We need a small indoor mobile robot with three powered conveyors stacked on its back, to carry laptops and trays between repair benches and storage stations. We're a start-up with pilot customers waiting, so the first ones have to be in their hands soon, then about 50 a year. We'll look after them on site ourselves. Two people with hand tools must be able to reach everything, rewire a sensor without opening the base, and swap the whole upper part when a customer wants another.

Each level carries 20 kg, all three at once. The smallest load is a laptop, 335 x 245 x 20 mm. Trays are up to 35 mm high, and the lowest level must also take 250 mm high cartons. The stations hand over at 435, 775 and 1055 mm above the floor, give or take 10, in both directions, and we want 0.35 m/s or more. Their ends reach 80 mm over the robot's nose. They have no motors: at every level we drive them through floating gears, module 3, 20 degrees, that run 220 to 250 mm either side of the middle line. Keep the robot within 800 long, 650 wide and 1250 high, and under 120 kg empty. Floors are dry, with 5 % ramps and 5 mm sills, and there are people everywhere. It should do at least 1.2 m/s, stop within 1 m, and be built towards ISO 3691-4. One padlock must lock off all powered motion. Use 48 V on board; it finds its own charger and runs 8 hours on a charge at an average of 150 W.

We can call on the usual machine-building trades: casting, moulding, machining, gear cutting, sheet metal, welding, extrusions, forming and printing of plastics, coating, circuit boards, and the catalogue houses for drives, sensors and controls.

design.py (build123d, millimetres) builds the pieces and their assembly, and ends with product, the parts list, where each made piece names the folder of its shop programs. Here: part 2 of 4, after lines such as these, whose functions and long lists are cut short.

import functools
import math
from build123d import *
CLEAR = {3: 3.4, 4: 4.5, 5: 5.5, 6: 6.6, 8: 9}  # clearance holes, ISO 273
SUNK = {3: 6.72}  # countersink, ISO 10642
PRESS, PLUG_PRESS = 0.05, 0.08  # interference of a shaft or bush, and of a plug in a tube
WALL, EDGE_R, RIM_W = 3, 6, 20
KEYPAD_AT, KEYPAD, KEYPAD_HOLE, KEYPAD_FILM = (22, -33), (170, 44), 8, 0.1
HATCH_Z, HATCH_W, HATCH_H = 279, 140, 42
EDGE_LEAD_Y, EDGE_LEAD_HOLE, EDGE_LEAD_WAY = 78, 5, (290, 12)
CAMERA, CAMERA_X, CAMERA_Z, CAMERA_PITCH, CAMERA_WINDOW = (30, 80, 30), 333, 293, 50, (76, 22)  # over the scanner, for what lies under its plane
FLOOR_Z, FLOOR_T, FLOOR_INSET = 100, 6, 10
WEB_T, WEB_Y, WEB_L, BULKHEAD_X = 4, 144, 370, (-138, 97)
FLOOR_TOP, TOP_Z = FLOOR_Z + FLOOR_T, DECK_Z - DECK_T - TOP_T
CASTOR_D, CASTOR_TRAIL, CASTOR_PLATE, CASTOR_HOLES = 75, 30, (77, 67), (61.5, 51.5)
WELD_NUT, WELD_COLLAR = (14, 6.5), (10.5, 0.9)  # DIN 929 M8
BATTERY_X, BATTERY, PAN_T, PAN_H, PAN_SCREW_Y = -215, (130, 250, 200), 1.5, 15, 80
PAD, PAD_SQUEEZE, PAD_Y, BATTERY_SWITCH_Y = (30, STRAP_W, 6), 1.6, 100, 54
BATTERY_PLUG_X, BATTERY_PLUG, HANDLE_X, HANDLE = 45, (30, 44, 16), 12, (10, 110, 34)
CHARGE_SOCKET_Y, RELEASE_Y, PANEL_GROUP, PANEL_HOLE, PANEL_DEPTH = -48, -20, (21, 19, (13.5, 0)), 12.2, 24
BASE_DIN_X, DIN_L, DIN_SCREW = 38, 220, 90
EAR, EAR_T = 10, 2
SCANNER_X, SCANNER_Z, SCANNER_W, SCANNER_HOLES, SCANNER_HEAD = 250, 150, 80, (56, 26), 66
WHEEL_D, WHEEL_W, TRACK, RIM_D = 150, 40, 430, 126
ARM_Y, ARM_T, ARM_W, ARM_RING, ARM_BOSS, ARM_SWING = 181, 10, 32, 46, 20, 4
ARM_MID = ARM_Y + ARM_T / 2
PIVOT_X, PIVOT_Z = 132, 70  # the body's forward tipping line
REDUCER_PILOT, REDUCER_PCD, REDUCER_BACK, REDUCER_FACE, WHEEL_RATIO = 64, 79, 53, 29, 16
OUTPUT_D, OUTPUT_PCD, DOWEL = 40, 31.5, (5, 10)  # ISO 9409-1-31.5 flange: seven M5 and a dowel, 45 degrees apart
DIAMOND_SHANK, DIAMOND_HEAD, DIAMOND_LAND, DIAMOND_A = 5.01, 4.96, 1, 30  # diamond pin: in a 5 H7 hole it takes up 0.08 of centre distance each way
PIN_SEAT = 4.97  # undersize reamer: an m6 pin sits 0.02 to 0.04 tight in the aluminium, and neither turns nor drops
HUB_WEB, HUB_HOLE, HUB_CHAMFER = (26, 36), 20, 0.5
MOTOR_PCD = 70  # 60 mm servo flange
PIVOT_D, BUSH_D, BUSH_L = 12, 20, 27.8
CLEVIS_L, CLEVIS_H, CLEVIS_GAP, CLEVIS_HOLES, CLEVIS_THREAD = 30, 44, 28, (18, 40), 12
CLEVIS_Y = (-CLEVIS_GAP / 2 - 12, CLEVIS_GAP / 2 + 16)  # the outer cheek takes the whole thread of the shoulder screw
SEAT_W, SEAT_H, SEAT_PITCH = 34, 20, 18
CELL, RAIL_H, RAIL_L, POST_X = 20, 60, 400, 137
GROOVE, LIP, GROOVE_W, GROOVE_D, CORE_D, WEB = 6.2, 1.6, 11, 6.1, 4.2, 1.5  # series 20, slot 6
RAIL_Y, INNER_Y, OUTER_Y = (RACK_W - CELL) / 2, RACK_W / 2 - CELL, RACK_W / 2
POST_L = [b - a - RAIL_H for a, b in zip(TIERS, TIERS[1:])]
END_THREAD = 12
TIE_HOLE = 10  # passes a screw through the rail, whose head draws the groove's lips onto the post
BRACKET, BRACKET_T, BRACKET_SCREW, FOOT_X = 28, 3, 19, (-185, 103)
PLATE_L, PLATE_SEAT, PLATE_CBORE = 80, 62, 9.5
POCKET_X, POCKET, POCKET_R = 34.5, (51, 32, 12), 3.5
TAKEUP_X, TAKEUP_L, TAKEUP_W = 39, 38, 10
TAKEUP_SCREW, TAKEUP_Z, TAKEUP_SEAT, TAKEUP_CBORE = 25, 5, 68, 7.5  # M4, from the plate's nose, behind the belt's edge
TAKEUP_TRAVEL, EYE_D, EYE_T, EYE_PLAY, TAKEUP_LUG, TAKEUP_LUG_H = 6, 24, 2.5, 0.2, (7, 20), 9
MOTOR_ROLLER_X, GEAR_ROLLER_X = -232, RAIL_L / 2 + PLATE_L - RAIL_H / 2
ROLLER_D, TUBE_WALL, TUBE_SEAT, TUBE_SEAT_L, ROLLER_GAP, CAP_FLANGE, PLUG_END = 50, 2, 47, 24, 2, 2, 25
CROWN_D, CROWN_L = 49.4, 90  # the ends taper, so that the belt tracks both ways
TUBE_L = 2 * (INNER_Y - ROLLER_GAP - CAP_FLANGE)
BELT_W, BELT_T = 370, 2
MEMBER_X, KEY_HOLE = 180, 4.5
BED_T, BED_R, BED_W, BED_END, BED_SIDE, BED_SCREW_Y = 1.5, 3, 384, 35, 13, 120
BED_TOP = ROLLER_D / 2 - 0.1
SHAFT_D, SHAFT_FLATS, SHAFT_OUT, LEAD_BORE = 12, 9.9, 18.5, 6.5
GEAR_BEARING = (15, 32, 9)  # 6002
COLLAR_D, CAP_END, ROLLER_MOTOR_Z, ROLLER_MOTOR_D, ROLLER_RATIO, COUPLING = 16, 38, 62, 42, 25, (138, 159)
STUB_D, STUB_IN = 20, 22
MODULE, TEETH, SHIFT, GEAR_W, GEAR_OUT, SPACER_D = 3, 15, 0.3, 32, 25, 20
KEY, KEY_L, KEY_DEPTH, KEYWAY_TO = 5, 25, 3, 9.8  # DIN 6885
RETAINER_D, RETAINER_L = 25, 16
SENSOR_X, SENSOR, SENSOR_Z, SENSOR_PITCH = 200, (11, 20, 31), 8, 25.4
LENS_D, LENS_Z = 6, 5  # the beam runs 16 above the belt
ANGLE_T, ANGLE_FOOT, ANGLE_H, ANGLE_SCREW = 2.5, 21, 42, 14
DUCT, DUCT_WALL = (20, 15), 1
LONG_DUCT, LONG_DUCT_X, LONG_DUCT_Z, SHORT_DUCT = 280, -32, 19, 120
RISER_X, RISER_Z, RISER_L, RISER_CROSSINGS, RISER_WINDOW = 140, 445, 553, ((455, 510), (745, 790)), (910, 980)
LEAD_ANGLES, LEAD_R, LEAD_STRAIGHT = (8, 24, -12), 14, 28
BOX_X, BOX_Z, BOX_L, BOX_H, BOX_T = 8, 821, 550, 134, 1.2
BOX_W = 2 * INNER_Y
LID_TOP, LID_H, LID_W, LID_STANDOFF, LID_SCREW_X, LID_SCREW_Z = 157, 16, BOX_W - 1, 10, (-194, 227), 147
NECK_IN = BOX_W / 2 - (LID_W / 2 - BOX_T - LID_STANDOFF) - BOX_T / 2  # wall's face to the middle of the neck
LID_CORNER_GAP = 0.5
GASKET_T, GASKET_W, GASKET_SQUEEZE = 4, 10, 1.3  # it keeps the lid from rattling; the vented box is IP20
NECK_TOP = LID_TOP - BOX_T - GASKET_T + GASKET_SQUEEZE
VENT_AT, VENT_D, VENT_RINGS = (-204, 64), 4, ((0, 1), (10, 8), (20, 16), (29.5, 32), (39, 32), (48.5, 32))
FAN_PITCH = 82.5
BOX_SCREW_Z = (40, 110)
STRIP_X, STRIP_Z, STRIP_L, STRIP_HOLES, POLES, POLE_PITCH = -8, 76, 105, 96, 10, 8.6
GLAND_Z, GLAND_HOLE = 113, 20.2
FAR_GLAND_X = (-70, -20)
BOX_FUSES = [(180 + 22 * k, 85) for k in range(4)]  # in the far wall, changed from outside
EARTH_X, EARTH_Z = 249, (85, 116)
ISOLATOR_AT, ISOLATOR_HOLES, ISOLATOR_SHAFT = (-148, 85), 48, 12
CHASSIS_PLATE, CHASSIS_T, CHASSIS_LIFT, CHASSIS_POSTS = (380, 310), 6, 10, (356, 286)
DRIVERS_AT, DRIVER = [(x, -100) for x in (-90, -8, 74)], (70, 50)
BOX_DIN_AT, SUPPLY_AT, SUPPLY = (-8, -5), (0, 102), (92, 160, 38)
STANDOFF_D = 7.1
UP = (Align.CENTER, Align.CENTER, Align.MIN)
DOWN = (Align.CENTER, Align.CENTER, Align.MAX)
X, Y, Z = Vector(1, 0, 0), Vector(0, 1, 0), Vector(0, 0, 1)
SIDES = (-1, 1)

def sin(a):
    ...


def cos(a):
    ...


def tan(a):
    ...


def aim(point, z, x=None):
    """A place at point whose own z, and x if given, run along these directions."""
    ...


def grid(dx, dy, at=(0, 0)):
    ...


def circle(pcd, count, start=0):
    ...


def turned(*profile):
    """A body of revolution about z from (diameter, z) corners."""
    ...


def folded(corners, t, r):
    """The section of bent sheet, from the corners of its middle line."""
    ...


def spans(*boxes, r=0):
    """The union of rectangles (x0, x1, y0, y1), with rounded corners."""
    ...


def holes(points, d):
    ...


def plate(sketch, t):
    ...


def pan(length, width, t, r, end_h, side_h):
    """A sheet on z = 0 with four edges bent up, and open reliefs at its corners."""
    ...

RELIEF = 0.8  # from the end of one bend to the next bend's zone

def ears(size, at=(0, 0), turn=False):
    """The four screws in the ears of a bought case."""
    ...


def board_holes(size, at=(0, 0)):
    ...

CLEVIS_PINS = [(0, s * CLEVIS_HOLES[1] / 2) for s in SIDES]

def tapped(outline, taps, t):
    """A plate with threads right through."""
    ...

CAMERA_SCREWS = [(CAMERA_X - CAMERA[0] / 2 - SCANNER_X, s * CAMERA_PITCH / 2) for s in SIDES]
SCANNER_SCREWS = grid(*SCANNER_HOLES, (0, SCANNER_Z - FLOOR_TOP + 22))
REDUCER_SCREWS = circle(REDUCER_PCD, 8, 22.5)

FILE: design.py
BUSH_PROFILE = [(BUSH_D - 1.5, BUSH_L / 2), (BUSH_D - 0.5, BUSH_L / 2 - 0.5), (BUSH_D - 0.5, ARM_T / 2 + 1), (BUSH_D + PRESS, ARM_T / 2), (BUSH_D + PRESS, -ARM_T / 2), (BUSH_D + 6, -ARM_T / 2), (BUSH_D + 6, -BUSH_L / 2)]


def make_pivot_bush():  # pressing closes its bore by 0.03, so the reamer goes through again in the arm
    return turned(*BUSH_PROFILE, (PIVOT_D, -BUSH_L / 2), (PIVOT_D, BUSH_L / 2 - 0.5), (PIVOT_D + 1, BUSH_L / 2))


CLEVIS_TOP, CLEVIS_BRIDGE, CLEVIS_R = FLOOR_Z - PIVOT_Z, 8, 9


def clevis_outline():
    """The fork seen along x, about its pivot."""
    with BuildSketch() as fork:
        add(spans((*CLEVIS_Y, CLEVIS_TOP - CLEVIS_H, CLEVIS_TOP)))
        add(spans((-CLEVIS_GAP / 2, CLEVIS_GAP / 2, -CLEVIS_H, CLEVIS_TOP - CLEVIS_BRIDGE), r=CLEVIS_R), mode=Mode.SUBTRACT)
    return fork.sketch


def make_clevis():
    with BuildPart() as clevis:
        with BuildSketch(Plane.YZ):
            add(clevis_outline())
        extrude(amount=CLEVIS_L / 2, both=True)
        with Locations(*[(x, y, CLEVIS_TOP) for x, y in grid(*CLEVIS_HOLES)]):
            Hole(2.5, CLEVIS_THREAD)
            Hole(2.1, CLEVIS_THREAD + 4)
        with Locations(*[(x, y, CLEVIS_TOP) for x, y in CLEVIS_PINS]):  # a dowel and a diamond pin set the wheel's heading
            Hole(PIN_SEAT / 2, DOWEL[1] / 2 + 2)
        for s, d in ((-1, PIVOT_D), (1, 10)):  # reamed for the shoulder, tapped M10 for the thread
            with Locations(aim((0, 0, 0), s * Y)):
                Cylinder(d / 2, CLEVIS_Y[1], align=UP, mode=Mode.SUBTRACT)
    return clevis.part


SEAT_BACK, SEAT_THREAD = ARM_MID - WEB_Y - WEB_T / 2, 14


def seat_outline():
    with BuildSketch() as outline:
        Circle(SEAT_W / 2)
        add(spans((-SEAT_W / 2, SEAT_W / 2, -SEAT_BACK, 0)))
    return outline.sketch


def make_buffer_seat():
    with BuildPart() as seat:
        extrude(seat_outline(), amount=SEAT_H, dir=Z)
        Hole(3)
        with Locations(*[aim((s * SEAT_PITCH / 2, -SEAT_BACK, SEAT_H / 2), -Y) for s in SIDES]):
            Hole(3, SEAT_THREAD)
            Hole(2.5, SEAT_THREAD + 4)
    return seat.part


RIM_Z = ((TRACK - WHEEL_W) / 2 - ARM_Y, (TRACK + WHEEL_W) / 2 - ARM_Y)
RIM_LIP, RIM_BORE, RIM_SEAT = 2, RIM_D - 14, RIM_D - 0.1  # the tyre is bonded on
WHEEL_DOWEL, *WHEEL_SCREWS = circle(OUTPUT_PCD, 8)


def make_wheel_hub():
    (low, high), (inner, outer) = RIM_Z, HUB_WEB
    open_edges = [(RIM_BORE, low), (RIM_D + 4, low), (RIM_BORE, high), (HUB_HOLE, outer)]
    with BuildPart() as hub:
        add(turned(
            (RIM_BORE, low), (RIM_D + 4, low), (RIM_D + 4, low + RIM_LIP), (RIM_SEAT, low + RIM_LIP), (RIM_SEAT, high - 2), (RIM_D - 1, high),
            (RIM_BORE, high), (RIM_BORE, outer), (HUB_HOLE, outer), (HUB_HOLE, REDUCER_FACE), (OUTPUT_D, REDUCER_FACE), (OUTPUT_D, inner + 0.5), (OUTPUT_D + 1, inner), (RIM_BORE, inner)))
        chamfer([e for e in hub.edges().filter_by(GeomType.CIRCLE) if (round(2 * e.radius, 2), round(e.arc_center.Z, 2)) in open_edges], HUB_CHAMFER)
        with Locations(*[(x, y, outer) for x, y in WHEEL_SCREWS]):
            Hole(CLEAR[5] / 2, outer - inner)
        with Locations((*WHEEL_DOWEL, outer)):
            Hole(PIN_SEAT / 2, outer - inner)
    return hub.part


# ---------------------------------------------------------------- rack: profiles and plates
def cell_centres(cells):
    return [(k - (cells - 1) / 2) * CELL for k in range(cells)]


@functools.cache
def profile_section(cells):
    """Series 20 profile, one cell along x and so many along y."""
    half, slant = CELL / 2, WEB / math.sqrt(2)
    knee, floor = GROOVE_W / 2 + slant, half - GROOVE_D
    groove = [(half + 1, GROOVE / 2), (half - LIP, GROOVE / 2), (half - LIP, GROOVE_W / 2), (knee, GROOVE_W / 2), (floor, floor - slant)]
    waist = half - GROOVE_W / 2 - WEB
    void = [(half - LIP, waist), (half - waist - slant, waist), (floor - slant, half - floor)]
    void += [(-x, y) for x, y in void[::-1]]
    centres = cell_centres(cells)
    with BuildSketch() as section:
        RectangleRounded(CELL, CELL * cells, 1.5)
        mouths = [Location((0, y), a) for y in centres for a in (0, 180)] + [Location((0, centres[0]), -90), Location((0, centres[-1]), 90)]
        with Locations(*mouths):
            Polygon(*groove, *[(x, -y) for x, y in groove[::-1]], align=None, mode=Mode.SUBTRACT)
        add(holes([(0, y) for y in centres], CORE_D), mode=Mode.SUBTRACT)
        for y in centres[1:]:
            with Locations((0, y - half)):
                Polygon(*void, *[(u, -v) for u, v in void[::-1]], align=None, mode=Mode.SUBTRACT)
    return section.sketch


def make_rail():
    with BuildPart() as rail:
        with BuildSketch(Plane.YZ):
            add(profile_section(3))
        extrude(amount=RAIL_L / 2, both=True)
        with Locations(*[aim((x * RAIL_L / 2, 0, z * CELL), x * X) for x in SIDES for z in SIDES]):
            Hole(2.5, END_THREAD)
        with Locations(*[aim((s * MEMBER_X, 0, 0), Y) for s in SIDES]):  # key holes for the cross members' screws
            Cylinder(KEY_HOLE / 2, CELL, mode=Mode.SUBTRACT)
        with Locations(*[(s * POST_X, 0, RAIL_H / 2) for s in SIDES]):  # for the posts' screws
            Hole(TIE_HOLE / 2, RAIL_H - LIP)
    return rail.part


def post(length):
    with BuildPart() as part:
        add(plate(Rot(0, 0, 90) * profile_section(3), length))
        with Locations(aim((0, 0, 0), -Z), (0, 0, length)):  # the middle core is tapped
            Hole(2.5, END_THREAD)
    return part.part


def make_lower_post():
    return post(POST_L[0])


def make_upper_post():
    return post(POST_L[1])


def make_cross_member():
    with BuildPart() as member:
        with BuildSketch():
            add(profile_section(1))
        extrude(amount=INNER_Y, both=True)
        with Locations(*[aim((0, 0, s * INNER_Y), s * Z) for s in SIDES]):
            Hole(2.5, END_THREAD)
    return member.part


NOSE_X, PLATE_BORE = PLATE_L - RAIL_H / 2, GEAR_BEARING[1]  # H7: the standing outer ring slides in to its shoulder, and only the inner ring is pressed


def plate_outline():
    with BuildSketch() as outline:
        add(spans((0, NOSE_X, -RAIL_H / 2, RAIL_H / 2)))
        add(holes([(NOSE_X, 0)], RAIL_H))
    return outline.sketch


def end_plate():
    """A round-nosed block that butts on the rail's end at x = 0; its outer face lies at z = CELL."""
    with BuildPart() as block:
        add(plate(plate_outline(), CELL))
        with Locations(*[aim((PLATE_L, s * CELL, CELL / 2), X) for s in SIDES]):
            CounterBoreHole(CLEAR[5] / 2, PLATE_CBORE / 2, PLATE_L - PLATE_SEAT, PLATE_L)
    return block.part


def pocket_outline():
    return spans((POCKET_X - POCKET[0] / 2, POCKET_X + POCKET[0] / 2, -POCKET[1] / 2, POCKET[1] / 2), r=POCKET_R)


def take_up_outline():
    return spans((TAKEUP_X - TAKEUP_L / 2, TAKEUP_X + TAKEUP_L / 2, -TAKEUP_W / 2, TAKEUP_W / 2), r=POCKET_R)


AXLE_X = -MOTOR_ROLLER_X - RAIL_L / 2


def eye_recess():
    with BuildSketch() as recess:
        with Locations((AXLE_X, 0)):
            SlotCenterToCenter(2 * TAKEUP_TRAVEL, EYE_D + 2 * EYE_PLAY)
    return recess.sketch


def make_rear_plate():
    with BuildPart() as rear:
        add(end_plate())
        with BuildSketch(Plane.XY.offset(CELL)):
            add(pocket_outline())
        extrude(amount=-POCKET[2], mode=Mode.SUBTRACT)
        with BuildSketch():
            add(take_up_outline())
        extrude(amount=CELL, mode=Mode.SUBTRACT)
        extrude(eye_recess(), amount=EYE_T + EYE_PLAY, dir=Z, mode=Mode.SUBTRACT)
        with Locations(aim((PLATE_L, 0, TAKEUP_Z), X)):
            CounterBoreHole(CLEAR[4] / 2, TAKEUP_CBORE / 2, PLATE_L - TAKEUP_SEAT, PLATE_L - TAKEUP_X)
    return rear.part


def lug_outline():
    return spans((*TAKEUP_LUG, EYE_PLAY - TAKEUP_W / 2, TAKEUP_W / 2 - EYE_PLAY), r=2)


def eye_outline():
    with BuildSketch() as eye:
        Circle(EYE_D / 2)
        add(lug_outline())
        fillet([v for v in eye.vertices() if abs(math.hypot(v.X, v.Y) - EYE_D / 2) < 0.01 and v.Y], 3.5)
    return eye.sketch


def make_take_up_block():
    """An eye round the roller's shaft, with a tapped lug that runs in the plate's slot"""
    with BuildPart() as block:
        extrude(eye_outline(), amount=EYE_T, dir=Z)
        extrude(lug_outline(), amount=TAKEUP_LUG_H, dir=Z)
        Hole(SHAFT_D / 2)
        with Locations(aim((TAKEUP_LUG[1], 0, TAKEUP_Z), X)):
            Hole(2, TAKEUP_LUG[1])
    return block.part


def make_front_plate():
    with BuildPart() as front:
        add(end_plate())
        with Locations(aim((NOSE_X, 0, 0), -Z)):
            CounterBoreHole(SPACER_D / 2 + 2, PLATE_BORE / 2, GEAR_BEARING[2], CELL)
        chamfer([e for e in front.edges().filter_by(GeomType.CIRCLE).group_by(Axis.Z)[0] if abs(e.radius - PLATE_BORE / 2) < 0.01], 0.4)
    return front.part


BED_L = 2 * (MEMBER_X + CELL / 2 + BED_T)


def make_slider_bed():
    with BuildPart() as bed:
        add(pan(BED_L, BED_W, BED_T, BED_R, BED_END, BED_SIDE))
        with Locations(*[aim((0, s * BED_SCREW_Y, BED_TOP), X) for s in SIDES]):
            Cylinder(CLEAR[5] / 2, 2 * BED_L, mode=Mode.SUBTRACT)
    return bed.part


ANGLE_LINE = [(-ANGLE_FOOT, ANGLE_T / 2), (-ANGLE_T / 2, ANGLE_T / 2), (-ANGLE_T / 2, ANGLE_H)]
SENSOR_SCREW_Z = [SENSOR_Z + SENSOR[2] / 2 + s * SENSOR_PITCH / 2 for s in SIDES]


def make_sensor_bracket():
    with BuildPart() as angle:
        with BuildSketch(Plane.XZ):
            add(folded(ANGLE_LINE, ANGLE_T, ANGLE_T))
        extrude(amount=CELL / 2, both=True)
        with Locations((-ANGLE_SCREW, 0, ANGLE_T)):
            Hole(CLEAR[5] / 2)
        with Locations(*[aim((0, 0, z), X) for z in SENSOR_SCREW_Z]):
            Hole(CLEAR[3] / 2, ANGLE_T)
    return angle.part


def duct(length):
    """Self-adhesive trunking along z, drawn with its lid shut"""
    with BuildSketch() as section:
        Rectangle(*DUCT)
        offset(amount=-DUCT_WALL, mode=Mode.SUBTRACT)
    return plate(section.sketch, length)


def make_long_duct():
    return duct(LONG_DUCT)


def make_short_duct():
    return duct(SHORT_DUCT)


RISER_PORT = DUCT[1] - 2 * DUCT_WALL - 1


def riser_port(low, high):
    return spans((-RISER_PORT / 2, RISER_PORT / 2, low - RISER_Z, high - RISER_Z), r=4)


def make_riser_duct():
    with BuildPart() as riser:
        add(duct(RISER_L))
        for span, reach in (*[(c, DUCT[0]) for c in RISER_CROSSINGS], (RISER_WINDOW, DUCT[0] / 2)):
            with BuildSketch(Plane.YZ.offset(-DUCT[0] / 2)):
                add(riser_port(*span))
            extrude(amount=reach, mode=Mode.SUBTRACT)
    return riser.part


# ---------------------------------------------------------------- rack: rollers; z runs inward from the end plate's inner face
TUBE_END = ROLLER_GAP + CAP_FLANGE
TUBE_BORE = ROLLER_D - 2 * TUBE_WALL
PLUG_PROFILE = [(TUBE_SEAT - 1, PLUG_END), (TUBE_SEAT + PLUG_PRESS, PLUG_END - 1.5), (TUBE_SEAT + PLUG_PRESS, TUBE_END), (CROWN_D, TUBE_END), (CROWN_D, ROLLER_GAP)]
HUB_BORE = [(STUB_D + 1, ROLLER_GAP), (STUB_D, ROLLER_GAP + 0.5), (STUB_D, STUB_IN), (STUB_D - 4, STUB_IN), (STUB_D - 4, PLUG_END)]
TUBE_MOUTH = [(TUBE_SEAT + 0.6, 0), (TUBE_SEAT, 0.6), (TUBE_SEAT, TUBE_SEAT_L), (TUBE_BORE, TUBE_SEAT_L + 0.5)]


def make_roller_tube():
    end = [(ROLLER_D, CROWN_L), (CROWN_D, 0), *TUBE_MOUTH]
    return turned(*end, *[(d, TUBE_L - z) for d, z in end[::-1]])


def make_roller_hub():
    return turned(*PLUG_PROFILE, *HUB_BORE)


STUB_OUT, KEY_Z = GEAR_OUT + GEAR_W + RETAINER_L, -GEAR_OUT - GEAR_W / 2
GEAR_SEAT = GEAR_BEARING[0] - 0.03
GEAR_STUB_PROFILE = [
    (GEAR_SEAT - 1, -STUB_OUT), (GEAR_SEAT, 0.5 - STUB_OUT), (GEAR_SEAT, -GEAR_BEARING[2] - 0.5), (GEAR_BEARING[0] + 0.01, -GEAR_BEARING[2]), (GEAR_BEARING[0] + 0.01, 0),
    (STUB_D + PRESS, 0), (STUB_D + PRESS, STUB_IN - 1.5), (STUB_D - 1, STUB_IN)]
CENTRE_D = 4


def make_gear_stub():
    with BuildPart() as stub:
        add(turned((0, CENTRE_D / 2 / tan(30) - STUB_OUT), (CENTRE_D, -STUB_OUT), *GEAR_STUB_PROFILE, (0, STUB_IN)))
        with BuildSketch(Plane.YZ.offset(GEAR_BEARING[0] / 2 - KEY_DEPTH)):
            with Locations((0, KEY_Z)):
                SlotOverall(KEY_L, KEY, rotation=90)
        extrude(amount=KEY, mode=Mode.SUBTRACT)
    return stub.part


PITCH_R, BACKLASH = MODULE * TEETH / 2, 0.2
TIP_R, ROOT_R = PITCH_R + MODULE * (1 + SHIFT), PITCH_R - MODULE * (1.25 - SHIFT)


def gear_outline():
    """Involute teeth of 20 degrees; the first lies on +x."""
    base = PITCH_R * cos(20)

    def involute(r):
        a = math.acos(min(base / r, 1))
        return math.tan(a) - a

    half = (MODULE * (math.pi / 2 + 2 * SHIFT * tan(20)) - BACKLASH) / (2 * PITCH_R) + involute(PITCH_R)
    flank = [(r, math.degrees(half - involute(r))) for r in (base + (TIP_R - base) * k / 5 for k in range(6))]
    foot = flank[0][1] + 1
    with BuildSketch() as gear:
        with BuildLine():
            for a in (k * 360 / TEETH for k in range(TEETH)):
                for s in SIDES:
                    side = [(r * cos(a + s * b), r * sin(a + s * b)) for r, b in flank]
                    Spline(*side)
                    Line(side[0], (ROOT_R * cos(a + s * foot), ROOT_R * sin(a + s * foot)))
                CenterArc((0, 0), TIP_R, a - flank[-1][1], 2 * flank[-1][1])
                CenterArc((0, 0), ROOT_R, a + foot, 360 / TEETH - 2 * foot)
        make_face()
    return gear.sketch


def make_spur_gear():
    with BuildPart() as gear:
        add(plate(gear_outline(), GEAR_W))
        Hole(GEAR_BEARING[0] / 2)
        with BuildSketch():
            add(spans((0, KEYWAY_TO, -KEY / 2, KEY / 2)))
        extrude(amount=2 * GEAR_W, both=True, mode=Mode.SUBTRACT)
    return gear.part


SPACER_L = GEAR_OUT - GEAR_BEARING[2]


def make_gear_spacer():  # between the bearing's inner ring and the gear
    with BuildPart() as spacer:
        Cylinder(SPACER_D / 2, SPACER_L, align=UP)
        Hole(GEAR_BEARING[0] / 2)
    return spacer.part


RETAINER_SCREW = aim((RETAINER_D / 2, 0, RETAINER_L / 2), X)


def make_retainer():
    with BuildPart() as collar:
        Cylinder(RETAINER_D / 2, RETAINER_L, align=UP)
        chamfer(collar.edges().group_by(Axis.Z)[-1], 1)
        Hole(GEAR_BEARING[0] / 2)
        with Locations(RETAINER_SCREW):
            Cylinder(2.5, RETAINER_D / 2, align=DOWN, mode=Mode.SUBTRACT)
    return collar.part


# ---------------------------------------------------------------- control box; the origin is the middle of its underside
VENT_HOLES = [(VENT_AT[0] + x, VENT_AT[1] + y) for r, n in VENT_RINGS for x, y in circle(2 * r, n)]
BOX_SCREWS = [(s * POST_X - BOX_X, z) for s in SIDES for z in BOX_SCREW_Z]
STRIP_AT = [(STRIP_X + s * STRIP_L / 2, STRIP_Z) for s in SIDES]
STRIP_SCREWS = [(x + s * STRIP_HOLES / 2, z) for x, z in STRIP_AT for s in SIDES]
LID_SCREWS = [(x, LID_SCREW_Z) for x in LID_SCREW_X]
FAN_STUDS = grid(FAN_PITCH, FAN_PITCH, VENT_AT)
BOTH_WALLS = [(VENT_HOLES, VENT_D), (BOX_SCREWS, CLEAR[5])]
WALL_HOLES = {
    -1: [*BOTH_WALLS, (STRIP_SCREWS, CLEAR[4]), ([(STRIP_X, GLAND_Z)], GLAND_HOLE), ([(EARTH_X, z) for z in EARTH_Z], CLEAR[4])],
    1: [*BOTH_WALLS, (FAN_STUDS, 4), ([(x, GLAND_Z) for x in FAR_GLAND_X], GLAND_HOLE), (BOX_FUSES, PANEL_HOLE)],
}
BOX_SIDE = [(BOX_W / 2 - BOX_T / 2, BOX_T / 2), (BOX_W / 2 - BOX_T / 2, BOX_H - BOX_T / 2), (BOX_W / 2 - NECK_IN, BOX_H - BOX_T / 2), (BOX_W / 2 - NECK_IN, NECK_TOP)]
BOX_LINE = [(-y, z) for y, z in BOX_SIDE[::-1]] + BOX_SIDE
CORNER_CUT, CORNER_DROP = NECK_IN + BOX_T / 2 + 0.2, 2 * BOX_T + RELIEF


def make_box_body():
    with BuildPart() as body:
        with BuildSketch(Plane.YZ):
            add(folded(BOX_LINE, BOX_T, BOX_T))
        extrude(amount=BOX_L / 2, both=True)
        with Locations(*[(s * BOX_L / 2, 0, BOX_H - CORNER_DROP) for s in SIDES]):  # room for the end walls' necks
            Box(2 * CORNER_CUT, BOX_W, BOX_H, align=UP, mode=Mode.SUBTRACT)
        for s, pattern in WALL_HOLES.items():
            with BuildSketch(Plane.XZ.offset(-s * BOX_W / 2)):
                for points, d in pattern:
                    add(holes(points, d))
            extrude(amount=2 * BOX_T, both=True, mode=Mode.SUBTRACT)
        with BuildSketch(Plane.XZ):
            add(holes(LID_SCREWS, STANDOFF_D))
        extrude(amount=BOX_W, both=True, mode=Mode.SUBTRACT)
        with Locations(*grid(*CHASSIS_POSTS)):
            Cylinder(STANDOFF_D / 2, 4 * BOX_T, mode=Mode.SUBTRACT)
    return body.part


END_LINE = [(BOX_T / 2, BOX_T), (BOX_T / 2, BOX_H - BOX_T / 2), (NECK_IN, BOX_H - BOX_T / 2), (NECK_IN, NECK_TOP)]
END_W, NECK_TRIM = BOX_W - 2 * BOX_T - 0.2, (9, 14)
ISOLATOR_PATTERN = [([ISOLATOR_AT], ISOLATOR_SHAFT), (grid(ISOLATOR_HOLES, ISOLATOR_HOLES, ISOLATOR_AT), CLEAR[4])]


def make_front_wall():
    """An end wall with its neck; x = 0 is its outer face."""
    with BuildPart() as wall:
        with BuildSketch(Plane.XZ):
            add(folded(END_LINE, BOX_T, BOX_T))
        extrude(amount=END_W / 2, both=True)
        corners = wall.edges().filter_by(Axis.X).group_by(Axis.Z)
        fillet(corners[0], BOX_T)
        with BuildSketch(Plane.YZ):  # the neck's ends clear the lid
            for s in SIDES:
                add(spans((s * (END_W / 2 - NECK_TRIM[0]), s * END_W, NECK_TOP - NECK_TRIM[1], LID_TOP)))
        extrude(amount=2 * NECK_IN, mode=Mode.SUBTRACT)
    return wall.part


def make_rear_wall():
    with BuildPart() as wall:
        add(make_front_wall())
        with BuildSketch(Plane.YZ):
            for points, d in ISOLATOR_PATTERN:
                add(holes(points, d))
        extrude(amount=BOX_T, mode=Mode.SUBTRACT)
    return wall.part


def make_lid():
    """Drawn upside down, as it is bent."""
    relief = 2 * BOX_T + RELIEF
    with BuildPart() as lid:
        add(pan(BOX_L, LID_W, BOX_T, BOX_T, LID_H, LID_H))
        with Locations(*[(0, s * (LID_W - BOX_T) / 2, relief) for s in SIDES]):  # the edges close the corners
            Box(BOX_L, BOX_T, LID_H - relief, align=UP)
        with Locations(*[(s * (BOX_L - BOX_T) / 2, 0, relief) for s in SIDES]):
            Box(BOX_T, LID_W - 2 * BOX_T - 2 * LID_CORNER_GAP, LID_H - relief, align=UP)
        with BuildSketch(Plane.XZ):
            add(holes([(x, LID_TOP - z) for x, z in LID_SCREWS], CLEAR[4]))
        extrude(amount=LID_W, both=True, mode=Mode.SUBTRACT)
    return lid.part


def make_lid_gasket():
    with BuildSketch() as ring:
        RectangleRounded(BOX_L - 2 * NECK_IN + GASKET_W, BOX_W - 2 * NECK_IN + GASKET_W, 5)
        RectangleRounded(BOX_L - 2 * NECK_IN - GASKET_W, BOX_W - 2 * NECK_IN - GASKET_W, 3, mode=Mode.SUBTRACT)
    return plate(ring.sketch, GASKET_T)


BOX_DIN_SCREWS = [(BOX_DIN_AT[0] + s * DIN_SCREW, BOX_DIN_AT[1]) for s in SIDES]

MOUNTING_TAPS = {4: BOX_DIN_SCREWS + ears(SUPPLY, SUPPLY_AT, True), 3: [p for at in DRIVERS_AT for p in board_holes(DRIVER, at)]}


def mounting_outline():
    with BuildSketch() as outline:
        RectangleRounded(*CHASSIS_PLATE, 6)
        add(holes(grid(*CHASSIS_POSTS), CLEAR[4]), mode=Mode.SUBTRACT)
    return outline.sketch


def make_mounting_plate():
    return tapped(mounting_outline(), MOUNTING_TAPS, CHASSIS_T)


# ---------------------------------------------------------------- bought parts
HEADS = {  # thread: head diameter, head height, key
    "ISO4762": {3: (5.5, 3, 2.5), 4: (7, 4, 3), 5: (8.5, 5, 4), 6: (10, 6, 5), 8: (13, 8, 6)},
    "ISO7380": {3: (5.7, 1.65, 2), 4: (7.6, 2.2, 2.5), 5: (9.5, 2.75, 3)},
    "ISO7045": {3: (5.6, 2.4, 2)},
    "ISO10642": {3: (SUNK[3], 1.86, 2)},
    "ISO4026": {5: (5, 0, 2.5)},
}
PITCH = {3: 0.5, 4: 0.7, 5: 0.8, 6: 1, 8: 1.25, 10: 1.5, 12: 1, 20: 1.5, 22: 1.5}


@functools.cache
def make_screw(name):
    norm, size = name.split(" M")
    d, length = map(int, size.split("x"))
    head, high, key = HEADS[norm][d]
    top, crown = {
        "ISO4762": (high, [(d, 0), (head, 0), (head, 0.9 * high), (0.9 * head, high)]),
        "ISO7380": (high, [(d, 0), (head, 0), (head, 0.15 * high), (0.8 * head, 0.62 * high), (0.45 * head, high)]),
        "ISO7045": (high, [(d, 0), (head, 0), (head, 0.6 * high), (0.6 * head, high)]),
        "ISO10642": (0, [(d, -high), (head, 0)]),
        "ISO4026": (0, [(d, 0)]),
    }[norm]
    with BuildPart() as screw:
        add(turned((0, -length), (0.76 * d, -length), (d, 0.12 * d - length), *crown, (0, top)))
        with BuildSketch(Plane.XY.offset(top)):
            RegularPolygon(key / 2, 6, major_radius=False)
        extrude(amount=-0.55 * (high or d), mode=Mode.SUBTRACT)
    return screw.part


def make_nut(d, flats, high):
    with BuildPart() as nut:
        with BuildSketch():
            RegularPolygon(flats / 2, 6, major_radius=False)
            Circle(d / 2, mode=Mode.SUBTRACT)
        extrude(amount=high)
    return nut.part


def make_weld_nut():
    """Its collar centres it in the plate's hole."""
    with BuildPart() as nut:
        add(make_nut(8, *WELD_NUT))
        Cylinder(WELD_COLLAR[0] / 2 - 0.05, WELD_COLLAR[1], align=DOWN)
        Hole(4)
    return nut.part


def make_dowel():
    d, length = DOWEL
    return turned((0, 0), (d - 0.6, 0), (d, 0.8), (d, length - 0.8), (d - 0.6, length), (0, length))


def make_diamond_pin():
    """A round shank to press in, under a head that is relieved along x and locates only along y."""
    d, length = DOWEL
    tip = DIAMOND_HEAD / 2 + DIAMOND_LAND / 2 / tan(DIAMOND_A)
    waist = tip * tan(DIAMOND_A)
    with BuildPart() as pin:
        add(turned((0, 0), (d - 0.6, 0), (DIAMOND_SHANK, 0.8), (DIAMOND_SHANK, length / 2), (DIAMOND_HEAD, length / 2), (DIAMOND_HEAD, length - 1), (d - 1, length), (0, length)))
        with BuildSketch(Plane.XY.offset(length / 2)):
            Circle(d)
            Polygon((waist, 0), (0, tip), (-waist, 0), (0, -tip), align=None, mode=Mode.SUBTRACT)
        extrude(amount=length / 2, mode=Mode.SUBTRACT)
    return pin.part


def make_tube(outer, inner, length):
    return turned((inner, 0), (outer, 0), (outer, length), (inner, length))


def make_pillar(d, flats, high, stud):
    with BuildPart() as pillar:
        with BuildSketch():
            RegularPolygon(flats / 2, 6, major_radius=False)
        extrude(amount=high)
        Cylinder(d / 2, stud, align=DOWN)
        with Locations((0, 0, high)):
            Hole(d / 2, min(high - 2, 10))
    return pillar.part


def make_slot_nut():
    """Its shoulders lie on z = 0 and the groove runs along x; a sprung ball on the groove's floor keeps it where it is put."""
    with BuildPart() as nut:
        with BuildSketch(Plane.YZ):
            Polygon((-5, 0), (-5, -2.1), (-4, -3.1), (4, -3.1), (5, -2.1), (5, 0), (2.9, 0), (2.9, 1.3), (-2.9, 1.3), (-2.9, 0), align=None)
        extrude(amount=6, both=True)
        with Locations((4.4, 0, LIP - GROOVE_D + 1.5)):
            Sphere(1.5)
        Hole(2.5)
    return nut.part


def make_corner_bracket():
    """Die-cast gusset with a leg along +x and one along +z."""
    with BuildPart() as bracket:
        with BuildSketch(Plane.XZ):
            Polygon((0, 0), (BRACKET, 0), (BRACKET, BRACKET_T + 1), (BRACKET_T + 1, BRACKET), (0, BRACKET), align=None)
        extrude(amount=CELL / 2, both=True)
        with Locations((BRACKET_T, 0, BRACKET_T)):
            Box(BRACKET, CELL - 5, BRACKET, align=(Align.MIN, Align.CENTER, Align.MIN), mode=Mode.SUBTRACT)
        for plane in (Plane.XY, Plane((0, 0, 0), Z, X)):
            with BuildSketch(plane):
                with Locations(((BRACKET_SCREW + CELL / 2) / 2, 0)):
                    SlotCenterToCenter(BRACKET_SCREW - CELL / 2, CLEAR[5])
            extrude(amount=BRACKET_T, mode=Mode.SUBTRACT)
    return bracket.part


def make_slot_clip():
    """Snaps into a groove along x, over a cable; z = 0 is the profile's face."""
    half = [(4.2, 0.8), (4.2, 0), (3.1, 0), (3.1, -1.65), (3.6, -1.65), (2.8, -3.2), (2.4, -3.2), (2.4, 0)]
    with BuildPart() as clip:
        with BuildSketch(Plane.YZ):
            Polygon(*half, *[(-y, z) for y, z in half[::-1]], align=None)
        extrude(amount=10, both=True)
    return clip.part


def make_bearing_ring(size, outer):
    bore, od, width = size
    race = bore + 0.32 * (od - bore)
    return make_tube(od, race + 0.2, width) if outer else make_tube(race, bore, width)


def make_belt():  # as fitted, stretched by 0.2 per cent
    with BuildPart() as belt:
        with BuildSketch(Plane.XZ):
            with Locations(((MOTOR_ROLLER_X + GEAR_ROLLER_X) / 2, 0)):
                SlotCenterToCenter(GEAR_ROLLER_X - MOTOR_ROLLER_X, ROLLER_D + 2 * BELT_T)
                SlotCenterToCenter(GEAR_ROLLER_X - MOTOR_ROLLER_X, ROLLER_D, mode=Mode.SUBTRACT)
        extrude(amount=BELT_W / 2, both=True)
    return belt.part


def make_key():
    with BuildPart() as key:
        with BuildSketch(Plane.YZ.offset(GEAR_BEARING[0] / 2 - KEY_DEPTH)):
            SlotOverall(KEY_L, KEY, rotation=90)
        extrude(amount=KEY)
    return key.part


AXLE_PROFILE = [
    (SHAFT_D - 1.2, -SHAFT_OUT), (SHAFT_D - 0.1, 0.5 - SHAFT_OUT), (SHAFT_D - 0.1, 0), (COLLAR_D, 0), (COLLAR_D, ROLLER_GAP - 0.1),
    (SHAFT_D - 0.05, ROLLER_GAP - 0.1), (SHAFT_D - 0.05, CAP_END + 0.1), (COLLAR_D, CAP_END + 0.1)]


def with_flats(blank):
    with BuildPart() as axle:
        add(blank)
        with Locations(*[(0, s * (SHAFT_FLATS + SHAFT_D) / 2, -EYE_T) for s in SIDES]):
            Box(SHAFT_D, SHAFT_D, SHAFT_OUT, align=DOWN, mode=Mode.SUBTRACT)
    return axle.part


def make_stub_axle():
    return with_flats(turned((0, -SHAFT_OUT), *AXLE_PROFILE, (COLLAR_D, CAP_END + 3), (0, CAP_END + 3)))


def make_motor_axle():
    flange = [(COLLAR_D, ROLLER_MOTOR_Z - 6), (ROLLER_MOTOR_D, ROLLER_MOTOR_Z - 6), (ROLLER_MOTOR_D, ROLLER_MOTOR_Z)]
    return with_flats(turned((LEAD_BORE, -SHAFT_OUT), *AXLE_PROFILE, *flange, (LEAD_BORE, ROLLER_MOTOR_Z)))


def make_roller_shell():
    """The motor roller's tube with both bearing heads and the seat of its coupling"""
    end = [(ROLLER_D, TUBE_END + CROWN_L), (CROWN_D, TUBE_END), (CROWN_D, ROLLER_GAP), (SHAFT_D, ROLLER_GAP), (SHAFT_D, CAP_END), (TUBE_BORE, CAP_END)]
    seat = [(d, ROLLER_MOTOR_Z + COUPLING[1] + z) for d, z in ((TUBE_BORE, 0), (COLLAR_D, 0), (COLLAR_D, 4), (TUBE_BORE, 4))]
    return turned(*end, *seat, *[(d, 2 * INNER_Y - z) for d, z in end[::-1]])


def make_roller_stator():
    """The gear motor's rear face lies on z = 0; its commutation electronics come first."""
    return turned((0, 0), (ROLLER_MOTOR_D, 0), (ROLLER_MOTOR_D, 85), (8.2, 85), (8.2, 77), (23, 77), (23, 27), (8.2, 27), (8.2, 20), (0, 20))


def make_roller_rotor():
    return turned((0, 20.1), (8, 20.1), (8, 30), (22, 30), (22, 74), (8, 74), (8, 99), (0, 99))


def make_roller_gearbox():
    return turned((8.2, 85), (ROLLER_MOTOR_D, 85), (ROLLER_MOTOR_D, 135), (25, 135), (25, 137.5), (8.2, 137.5), (8.2, 123), (34, 123), (34, 91), (8.2, 91))


def make_roller_output():
    """The planet carrier, with the elastic coupling that drives the tube."""
    return turned((9, 91.5), (33, 91.5), (33, 122.9), (8, 122.9), (8, COUPLING[0]), (TUBE_BORE, COUPLING[0]), (TUBE_BORE, COUPLING[1]), (0, COUPLING[1]), (0, 100), (9, 100))


def make_lead_guard():
    """Spring sleeve that leaves the axle along +z and bends over to +x."""
    with BuildPart() as guard:
        with BuildLine():
            FilletPolyline((0, 0, -6), (0, 0, LEAD_R), (LEAD_R + LEAD_STRAIGHT, 0, LEAD_R), radius=LEAD_R - 0.01)
        with BuildSketch(Plane.XY.offset(-6)):
            Circle(LEAD_BORE / 2 - 0.1)
            Circle(LEAD_BORE / 2 - 0.7, mode=Mode.SUBTRACT)
        sweep()
    return guard.part


def make_sensor():
    """It looks along +y; its lead leaves at the back."""
    with BuildPart() as sensor:
        Box(*SENSOR, align=UP)
        fillet(sensor.edges().filter_by(Axis.X).group_by(Axis.Z)[-1], 1.5)
        with BuildSketch(Plane.XZ.offset(-SENSOR[1] / 2)):
            with Locations((0, SENSOR[2] / 2 - 1)):
                RectangleRounded(7.5, SENSOR[2] - 4, 2)
        extrude(amount=0.6, mode=Mode.SUBTRACT)
        with Locations(aim((0, SENSOR[1] / 2, LENS_Z), Y)):
            Hole(LENS_D / 2, 1.2)
        with Locations((0, 3, SENSOR[2]), (0, -4, SENSOR[2])):
            Cylinder(2.2, 1, align=UP)
        with Locations(*[aim((0, 0, z - SENSOR_Z), X) for z in SENSOR_SCREW_Z]):
            Cylinder(1.5, SENSOR[0], mode=Mode.SUBTRACT)
    return sensor.part


POLE_X = [(k - (POLES - 1) / 2) * POLE_PITCH for k in range(POLES)]
POLE_SCREWS, COVER_X = [(x, s * 5.5) for x in POLE_X for s in SIDES], POLES * POLE_PITCH / 2 + 0.6
LUG_Z, LUG_END = 7.4, 29


def make_terminal_strip():
    with BuildPart() as strip:
        Box(STRIP_L - 0.2, 22, 7, align=UP)
        with Locations(*[(x - POLE_PITCH / 2, 0, 7) for x in (*POLE_X, POLE_X[-1] + POLE_PITCH)]):
            Box(1.2, 22, 9, align=UP)
        with Locations((0, 0, 7)):
            Box(POLES * POLE_PITCH, 1.2, 9, align=UP)
        with Locations(*[(s * COVER_X, 0, 15.25) for s in SIDES]):  # ledges for the cover
            Box(1.6, 22, 1.5)
        with Locations(*[(s * STRIP_HOLES / 2, 0) for s in SIDES]):
            Hole(CLEAR[4] / 2)
        with Locations(*[(x, y, 7) for x, y in POLE_SCREWS]):
            Hole(1.5, 6)
    return strip.part


def make_terminal_cover():
    half = [(0.9, 16), (0.9, 14.4), (0.2, 14.4), (0.2, 14), (0.9, 12), (1.7, 12), (1.7, 17)]
    with BuildPart() as cover:
        with Locations((0, 0, 16)):
            Box(2 * COVER_X + 1.8, 22, 1, align=UP)
        with BuildSketch(Plane.XZ):
            Polygon(*[(COVER_X + x, z) for x, z in half], (COVER_X + 0.9, 17), align=None)
            mirror(about=Plane.YZ)
        extrude(amount=11, both=True)
    return cover.part


def make_wire_lug():
    """Fork terminal with its marker sleeve, along +y from the strip's middle line."""
    with BuildPart() as lug:
        with BuildSketch(Plane.XY.offset(7)):
            add(spans((-3, 3, 2.5, 9), (-1.5, 1.5, 8, 12)))
            add(spans((-1.6, 1.6, 0, 7.1)), mode=Mode.SUBTRACT)
        extrude(amount=0.8)
        with Locations(aim((0, 11.2, LUG_Z), Y)):
            Cylinder(2.4, LUG_END - 11.2, align=UP)
    return lug.part


def make_gland():
    """Its hexagon lies on z = 0, inside the box."""
    with BuildPart() as gland:
        add(turned((14, -8), (20, -8), (20, 0), (23, 0), (23, 16), (18, 20), (14, 20)))
        add(make_nut(14, 25, 6))
    return gland.part


def make_gx_socket():
    """GX20 panel socket; z = 0 is the back of its panel."""
    return turned((0, -8.5), (20, -8.5), (20, -2.5), (24, -2.5), (24, 0), (20, 0), (20, 13), (17, 13), (17, 1), (0, 1))


def panel_part(*head):
    """A round part with an M12 x 1 neck; z = 0 is the panel's face, and its tags end PANEL_DEPTH behind it."""
    return turned((0, -PANEL_DEPTH), (10, -PANEL_DEPTH), (10, -10), (12, -10), (12, 0), (14, 0), *head)


def make_fuse_holder():
    return panel_part((14, 3), (11, 3), (11, 10), (10, 11), (0, 11))


RELEASE_STROKE = 2


def make_release_switch():
    return panel_part((14, 1.5), (10, 2), (9.2, 2), (9.2, -RELEASE_STROKE), (0, -RELEASE_STROKE))


def make_release_button():
    return turned((0, 0), (9, 0), (9, 4.5), (8, 5), (0, 5))


def make_grommet():
    bore, groove, lip = EDGE_LEAD_WAY[1] / 2, EDGE_LEAD_WAY[1], EDGE_LEAD_WAY[1] + 3
    return turned((bore, -2), (groove, -2), (lip, 0), (groove, 0), (groove, FLOOR_T), (lip, FLOOR_T), (groove, FLOOR_T + 2), (bore, FLOOR_T + 2))


def make_service_port():
    return panel_part((14, 3), (12.5, 3), (12.5, 11), (11, 11), (11, 2), (8, 2), (8, 9), (0, 9))


def make_trunk_plug():
    """GX20 plug with its screwed ring and cable clamp, where it sits on the socket."""
    return turned((0, 1), (16.7, 1), (16.7, 13.2), (20, 13.2), (20, 5.5), (23.5, 5.5), (23.5, 16.6), (21, 16.6), (21, 35), (14, 38), (14, 46), (TRUNK, 46), (TRUNK, 20), (0, 20))


RING_LUG_T, RING_LUG_L, RING_LUG_D = 0.8, 15, 4.2


def make_ring_lug():
    """The wire leaves along +x."""
    with BuildPart() as lug:
        with BuildSketch():
            Circle(3.3)
            add(spans((0, 8, -1.5, 1.5)))
            Circle(1.6, mode=Mode.SUBTRACT)
        extrude(amount=RING_LUG_T)
        with Locations(aim((7, 0, RING_LUG_D / 2 - 0.3), X)):
            Cylinder(RING_LUG_D / 2, RING_LUG_L - 7, align=UP)
    return lug.part


def make_earth_bar():
    with BuildPart() as bar:
        Box(10, EARTH_Z[1] - EARTH_Z[0] + 12, 8, align=UP)
        with Locations(*[(0, s * (EARTH_Z[1] - EARTH_Z[0]) / 2) for s in SIDES]):
            Hole(2)
        with Locations((0, -7, 8), (0, 0, 8), (0, 7, 8)):
            Cylinder(2.8, 2.5, align=UP)
    return bar.part


ISOLATOR_SCREWS = grid(ISOLATOR_HOLES, ISOLATOR_HOLES)


def make_isolator_plate():
    with BuildPart() as front:
        Box(64, 64, 8, align=UP)
        fillet(front.edges().filter_by(Axis.Z), 2)
        Hole(4)
        with Locations(*ISOLATOR_SCREWS):
            Cylinder(2, 6.5, align=UP, mode=Mode.SUBTRACT)
    return front.part


def make_isolator_body():
    with BuildPart() as body:
        with Locations((0, 0, -BOX_T)):
            Box(58, 58, 6, align=DOWN)
            Box(54, 36, 48, align=DOWN)
        fillet(body.edges().filter_by(Axis.Z), 3)
        with Locations((0, 0, -BOX_T)):
            Hole(4, 12)
            with Locations(*ISOLATOR_SCREWS):
                Hole(CLEAR[4] / 2, 6)
    return body.part


def make_isolator_knob():
    """A bell with a blade along x, which takes a padlock."""
    with BuildPart() as knob:
        with BuildSketch(Plane.XZ):
            with BuildLine():
                Polyline((0, 24), (0, -12), (3.9, -12), (3.9, 8.1), (24, 8.1), (24, 15))
                ThreePointArc((24, 15), (21, 20), (14, 22))
                Line((14, 22), (0, 24))
            make_face()
        revolve(axis=Axis.Z)
        for z, length, width in ((16, 46, 34), (21, 45, 23), (27, 43, 14.5), (35, 41.5, 10.5), (KNOB_H, 40, 10)):
            with BuildSketch(Plane.XY.offset(z)):
                RectangleRounded(length, width, width * (0.45 - z / 160))
        loft()
        with Locations((0, 0, 41)):
            Box(20, 20, 6, mode=Mode.SUBTRACT)
        with BuildSketch(Plane.XZ):
            add(slider_outline())
        extrude(amount=SLIDER_W / 2, both=True, mode=Mode.SUBTRACT)
    return knob.part


KNOB_H, SLIDER_W = 48, 6


def slider_outline():
    return spans((-21.5, 20.5, KNOB_H - 2.5, KNOB_H + 0.3), (-21.5, -18, KNOB_H - 15, KNOB_H))


def make_isolator_slider():
    """It lies in the blade's tip and edge, and has a rib for the thumb; drawn out, it takes the padlock."""
    with BuildPart() as slider:
        with BuildSketch(Plane.XZ):
            add(slider_outline())
        extrude(amount=SLIDER_W / 2, both=True)
        with Locations((-22.3, 0, KNOB_H - 1)):
            Box(1.6, SLIDER_W + 5, 2.6)
    return slider.part


def make_fan_frame():
    with BuildPart() as frame:
        with BuildSketch():
            RectangleRounded(92, 92, 4)
            Circle(44, mode=Mode.SUBTRACT)
            add(holes(grid(FAN_PITCH, FAN_PITCH), 4.3), mode=Mode.SUBTRACT)
        extrude(amount=25)
        Cylinder(18.5, 3, align=UP)
        Box(90, 4, 3, align=UP)
        Box(4, 90, 3, align=UP)
    return frame.part


def make_fan_rotor():
    with BuildPart() as rotor:
        with Locations((0, 0, 3)):
            Cylinder(18.5, 21, align=UP)
        with Locations(*[Rot(0, 0, k * 360 / 7) * Pos(28, 0, 14) * Rot(40, 0, 0) for k in range(7)]):
            Box(28, 24, 1.2)
    return rotor.part


def make_din_rail():
    """Top hat rail 35 x 7.5, EN 60715, along x."""
    half = [(13.5, 0), (13.5, 6.5), (17.5, 6.5), (17.5, 7.5), (12.5, 7.5), (12.5, 1)]
    with BuildPart() as rail:
        with BuildSketch(Plane.YZ):
            Polygon(*half, *[(-y, z) for y, z in half[::-1]], align=None)
        extrude(amount=DIN_L / 2, both=True)
        with Locations((-DIN_SCREW, 0), (DIN_SCREW, 0)):
            Hole(CLEAR[4] / 2)
    return rail.part


MODULE_H, TERMINAL_H, TERMINAL_Y = 70, 50, 34
BLOCK_COUNT, BLOCK_PITCH, CLAMP_Y = {"Base terminals": 16, "Box terminals": 18}, 6.2, (39, 28)  # terminal blocks of 4 mm2, each with two clamps a side
MODULE_W = {
    "End clamp": 6, "Base converter": 52, "Inrush limiter": 22, "Contactor": 36, "Charge fuse": 18, "Charge relay": 18,
    "Safety controller": 90, "Base terminals": 100, "Box terminals": 112, "Conveyor PLC": 90}
POWER_MODULES, SHELF_MODULES, BOX_MODULES = (["End clamp", *names, "End clamp"] for names in (
    ("Base converter", "Inrush limiter", "Contactor", "Contactor", "Charge fuse", "Charge relay"), ("Safety controller", "Base terminals"), ("Box terminals", "Conveyor PLC")))


def along_rail(modules):
    """The middle of each module, side by side on its rail."""
    widths = [MODULE_W[name] + 1 for name in modules]
    return [sum(widths[:k]) + (width - sum(widths)) / 2 for k, width in enumerate(widths)]


def clip_on(width, *outline):
    """A case that clips on the rail, from the corners of half its section."""
    half = [(17.5, 7.5), (17.5, 6.5), (16.9, 6.5), (17.5, 4), (19, 4), (19, 7.5), *outline]
    with BuildPart() as case:
        with BuildSketch(Plane.YZ):
            Polygon(*half, *[(-y, z) for y, z in half[::-1]], align=None)
        extrude(amount=width / 2, both=True)
    return case.part


def make_module(name):
    """A stepped case with a row of screw terminals on each shoulder."""
    with BuildPart() as module:
        add(clip_on(MODULE_W[name], (44, 7.5), (44, TERMINAL_H), (22.5, TERMINAL_H), (22.5, MODULE_H)))
        with Locations((0, 0, TERMINAL_H)):
            with GridLocations(8, 2 * TERMINAL_Y - 14, MODULE_W[name] // 9, 2):
                Cylinder(2.2, 6, mode=Mode.SUBTRACT)
    return module.part


def make_terminals(name):
    with BuildPart() as row:
        add(clip_on(MODULE_W[name], (44, 7.5), (44, TERMINAL_H)))
        with Locations(*[(0, s * y, TERMINAL_H) for y in CLAMP_Y for s in SIDES]):
            with GridLocations(BLOCK_PITCH, 0, BLOCK_COUNT[name], 1):
                Box(4.6, 4.6, 1, mode=Mode.SUBTRACT)
    return row.part


def make_end_clamp():
    return clip_on(MODULE_W["End clamp"], (24, 7.5), (24, 35))


PLUG_H = 8


def make_case(size):
    """A finned case with an ear at each end and a row of plugs on top."""
    length, width, high = size
    with BuildPart() as case:
        Box(length, width + 2 * EAR, EAR_T, align=UP)
        Box(length, width, high, align=UP)
        with Locations((length / 5, 0, high)):
            with GridLocations(0, 10, 1, width // 10 - 1):
                Box(length / 2, 5, 8, mode=Mode.SUBTRACT)
        with Locations((-length / 4, 0, high)):
            Box(14, width - 12, PLUG_H, align=UP)
        with Locations(*ears(size)):
            Hole(CLEAR[4] / 2)
    return case.part


def make_battery():
    with BuildPart() as battery:
        Box(*BATTERY, align=UP)
        fillet(battery.edges(), 5)
        Box(30, BATTERY[1], 4, align=UP, mode=Mode.SUBTRACT)
        with Locations((BATTERY_PLUG_X, 0, BATTERY[2])):  # one plug for both poles, the data pair and the on-off key
            Box(*BATTERY_PLUG, align=UP)
        with Locations((HANDLE_X, 0, BATTERY[2])):
            Box(*HANDLE, align=UP)
            Box(HANDLE[0], HANDLE[1] - 16, HANDLE[2] - 8, align=UP, mode=Mode.SUBTRACT)
        with Locations((-BATTERY[0] / 2, BATTERY_SWITCH_Y, HATCH_Z - FLOOR_TOP - PAN_T)):  # its breaker, the main switch, faces the hatch
            Box(16, 52, 26, mode=Mode.SUBTRACT)
            with Locations((5, 0, 0)):
                Box(8, 36, 14)
    return battery.part


def make_scanner():
    """Its back lies on x = 0."""
    with BuildPart() as scanner:
        with Locations((SCANNER_W / 2, 0, 0)):
            Box(SCANNER_W, SCANNER_W, 45, align=UP)
            fillet(scanner.edges().filter_by(Axis.Z).group_by(Axis.X)[-1], 25)
        with Locations(*[aim((0, y, z + FLOOR_TOP - SCANNER_Z), -X) for y, z in SCANNER_SCREWS]):
            Hole(2, 8)
        with Locations(aim((25, 0, 22), Y)):  # an M12 plug on each side
            Cylinder(7, 104)
    return scanner.part


def make_scanner_window():
    return turned((0, 45), (SCANNER_HEAD, 45), (SCANNER_HEAD, 58), (52, 60), (SCANNER_HEAD, 96), (SCANNER_HEAD - 4, 100), (0, 100))


CAMERA_PLUG, CAMERA_THREADS = 14, [aim((-CAMERA[0] / 2, y, -CAMERA[2] / 2), -Z) for _, y in CAMERA_SCREWS]


def make_camera():
    """The middle of its face lies on the origin and looks along +x."""
    with BuildPart() as camera:
        Box(*CAMERA, align=(Align.MAX, Align.CENTER, Align.CENTER))
        fillet(camera.edges().filter_by(Axis.X), 4)
        with Locations(*[aim((0, y, 0), X) for y in (-20, 0, 20)]):  # the lens between two emitters
            Hole(5, 0.5)
        with Locations(*CAMERA_THREADS):
            Hole(2, 8)
        with Locations(aim((-CAMERA[0], 0, 0), -X)):  # M12 plug
            Cylinder(7, CAMERA_PLUG, align=UP)
    return camera.part


def make_keypad():
    with BuildPart() as pad:
        with BuildSketch():
            RectangleRounded(*KEYPAD, 12)
        extrude(amount=1.2)
        with Locations((-40, 0, 1.2), (0, 0, 1.2), (40, 0, 1.2)):
            Cone(8, 6, 0.4, align=UP)
    return pad.part


def make_stop_body():
    return turned((0, -13), (22, -13), (22, 0), (40, 0), (39, 3), (32, 4.5), (18.3, 4.5), (18.3, -3.1), (0, -3.1))


def make_stop_head():
    with BuildPart() as head:
        add(turned((0, 1.9), (18, 1.9), (18, 9.6), (34, 9.6), (40, 12), (40, 21), (0, 21)))
        fillet(head.edges().filter_by(GeomType.CIRCLE).group_by(Axis.Z)[-1], 6)
    return head.part


def make_stop_contacts():
    """Contact block on the ring nut that holds the button in its panel."""
    with BuildPart() as contacts:
        with Locations((0, 0, -WALL)):
            Cylinder(14.5, 14, align=DOWN)
            Hole(11, 11)
        with Locations((0, 0, -WALL - 14)):
            Box(28, 20, 18, align=DOWN)
    return contacts.part


CASTOR_AXLE = CASTOR_D / 2 - FLOOR_Z


def make_castor_plate():
    with BuildPart() as top:
        with BuildSketch():
            RectangleRounded(*CASTOR_PLATE, 6)
            add(holes(grid(*CASTOR_HOLES), 8.2), mode=Mode.SUBTRACT)
        extrude(amount=-2.5)
        add(turned((0, -2.5), (36, -2.5), (46, -6.9), (10, -6.9), (10, -14.2), (15, -14.2), (10, -16.6), (0, -16.6)))
    return top.part


def make_castor_fork():
    with BuildPart() as fork:
        with BuildSketch(Plane.YZ):
            add(folded([(-17.25, -FLOOR_Z), (-17.25, -12.75), (17.25, -12.75), (17.25, -FLOOR_Z)], 2.5, 3.75))
        extrude(amount=CASTOR_D, both=True)
        with BuildSketch(Plane.XZ):
            add(holes([(-CASTOR_TRAIL, CASTOR_AXLE)], 21))
            add(spans((-25, 25, -20.5, -11)))
            make_hull()
        extrude(amount=CASTOR_D, both=True, mode=Mode.INTERSECT)
        add(turned((0, -11.5), (50, -11.5), (46, -7), (0, -7)))
        Hole(5.1)
        with Locations(aim((-CASTOR_TRAIL, 0, CASTOR_AXLE), Y)):
            Cylinder(4, 37)
        with Locations(*[aim((-CASTOR_TRAIL, s * 18.5, CASTOR_AXLE), s * Y) for s in SIDES]):
            Cylinder(6.5, 5, align=UP)
    return fork.part


def make_castor_wheel():
    half = [(8.2, 15.8), (18, 15.8), (18, 5), (50, 5), (52, 12.5), (CASTOR_D - 6, 12.5), (CASTOR_D, 9)]
    return turned(*half, *[(d, -z) for d, z in half[::-1]])


def make_tyre():
    with BuildPart() as tyre:
        with Locations((0, 0, RIM_Z[0] + RIM_LIP)):
            add(make_tube(WHEEL_D, RIM_D, WHEEL_W - RIM_LIP))
        fillet([e for e in tyre.edges().filter_by(GeomType.CIRCLE) if e.radius > RIM_D / 2 + 1], 4)
    return tyre.part


MOTOR_SCREWS, CLAMP_SCREW = circle(MOTOR_PCD, 4, 45), aim((11.5, 5, 10 - REDUCER_BACK), Y)


def make_reducer_housing():
    """z = 0 is the face that bears on the arm; the output is at +z."""
    pilot = REDUCER_PILOT - 0.03
    with BuildPart() as housing:
        with BuildSketch(Plane.XY.offset(-REDUCER_BACK)):
            RectangleRounded(60, 60, 5)
        extrude(amount=15)
        add(turned((0, 15 - REDUCER_BACK), (pilot, 15 - REDUCER_BACK), (pilot, -4), (86, -4), (86, 0), (pilot, 0), (pilot, 21), (pilot - 2, 22), (0, 22)))
        add(turned((0, -REDUCER_BACK), (50, -REDUCER_BACK), (50, 4 - REDUCER_BACK), (38, 4 - REDUCER_BACK), (38, -36), (24.2, -36), (24.2, -24), (52, -24), (52, 16), (OUTPUT_D + 0.2, 16), (OUTPUT_D + 0.2, 22), (0, 22)), mode=Mode.SUBTRACT)
        with Locations(*REDUCER_SCREWS):
            Hole(CLEAR[4] / 2, 4)
        with Locations(*[aim((x, y, -REDUCER_BACK), -Z) for x, y in MOTOR_SCREWS]):
            Hole(2, 10)
        with Locations(CLAMP_SCREW):
            Cylinder(4.25, 30, align=UP, mode=Mode.SUBTRACT)
    return housing.part


def make_reducer_input():
    """The sun gear's shaft, with a slit hub that clamps the motor's shaft."""
    back = 5 - REDUCER_BACK
    with BuildPart() as sun:
        add(turned((14, back), (36, back), (36, back + 10), (24, back + 10), (24, -23.9), (27, -23.9), (27, -20), (10, -20), (10, -8), (0, -8), (0, -22), (14, -22)))
        with Locations((10, 0, back)):
            Box(20, 1, 16, align=UP, mode=Mode.SUBTRACT)
        with Locations(CLAMP_SCREW):
            Cylinder(3.75, 20, align=UP, mode=Mode.SUBTRACT)
            Cylinder(CLEAR[4] / 2, 5, align=DOWN, mode=Mode.SUBTRACT)
            Cylinder(2, 25, align=DOWN, mode=Mode.SUBTRACT)
    return sun.part


def make_reducer_output():
    with BuildPart() as carrier:
        add(turned((11, -19), (51.8, -19), (51.8, 15.9), (OUTPUT_D - 0.03, 15.9), (OUTPUT_D - 0.03, REDUCER_FACE), (0, REDUCER_FACE), (0, -7), (11, -7)))
        with Locations(*[(x, y, REDUCER_FACE) for x, y in WHEEL_SCREWS]):
            Hole(2.5, 9)
        with Locations((*WHEEL_DOWEL, REDUCER_FACE)):
            Hole(DOWEL[0] / 2, DOWEL[1] / 2)
    return carrier.part


def motor_section():
    with BuildSketch() as section:
        RectangleRounded(60, 60, 5)
        add(holes(circle(MOTOR_PCD + 12, 4, 45), 22), mode=Mode.SUBTRACT)
    return section.sketch


MOTOR_L, POWER_PLUG, ENCODER_PLUG = (70, 95, 115), -58, -105


def make_motor_stator():
    """z = 0 is the flange's face; the shaft is at +z and the plugs at +y."""
    with BuildPart() as stator:
        with BuildSketch():
            RectangleRounded(60, 60, 5)
            add(holes(MOTOR_SCREWS, CLEAR[4]), mode=Mode.SUBTRACT)
        extrude(amount=-6)
        extrude(motor_section(), amount=-MOTOR_L[0], dir=Z)
        Cylinder(24.98, 3, align=UP)
        add(turned((0, 3), (14.2, 3), (14.2, -14), (31, -14), (31, -62), (14.2, -62), (14.2, -MOTOR_L[0]), (0, -MOTOR_L[0])), mode=Mode.SUBTRACT)
        with Locations((0, 36, POWER_PLUG)):
            Box(24, 12, 16)
    return stator.part


def make_motor_brake():
    with BuildPart() as brake:
        with BuildSketch(Plane.XY.offset(-MOTOR_L[0])):
            add(motor_section())
            Circle(7.1, mode=Mode.SUBTRACT)
        extrude(amount=MOTOR_L[0] - MOTOR_L[1])
    return brake.part
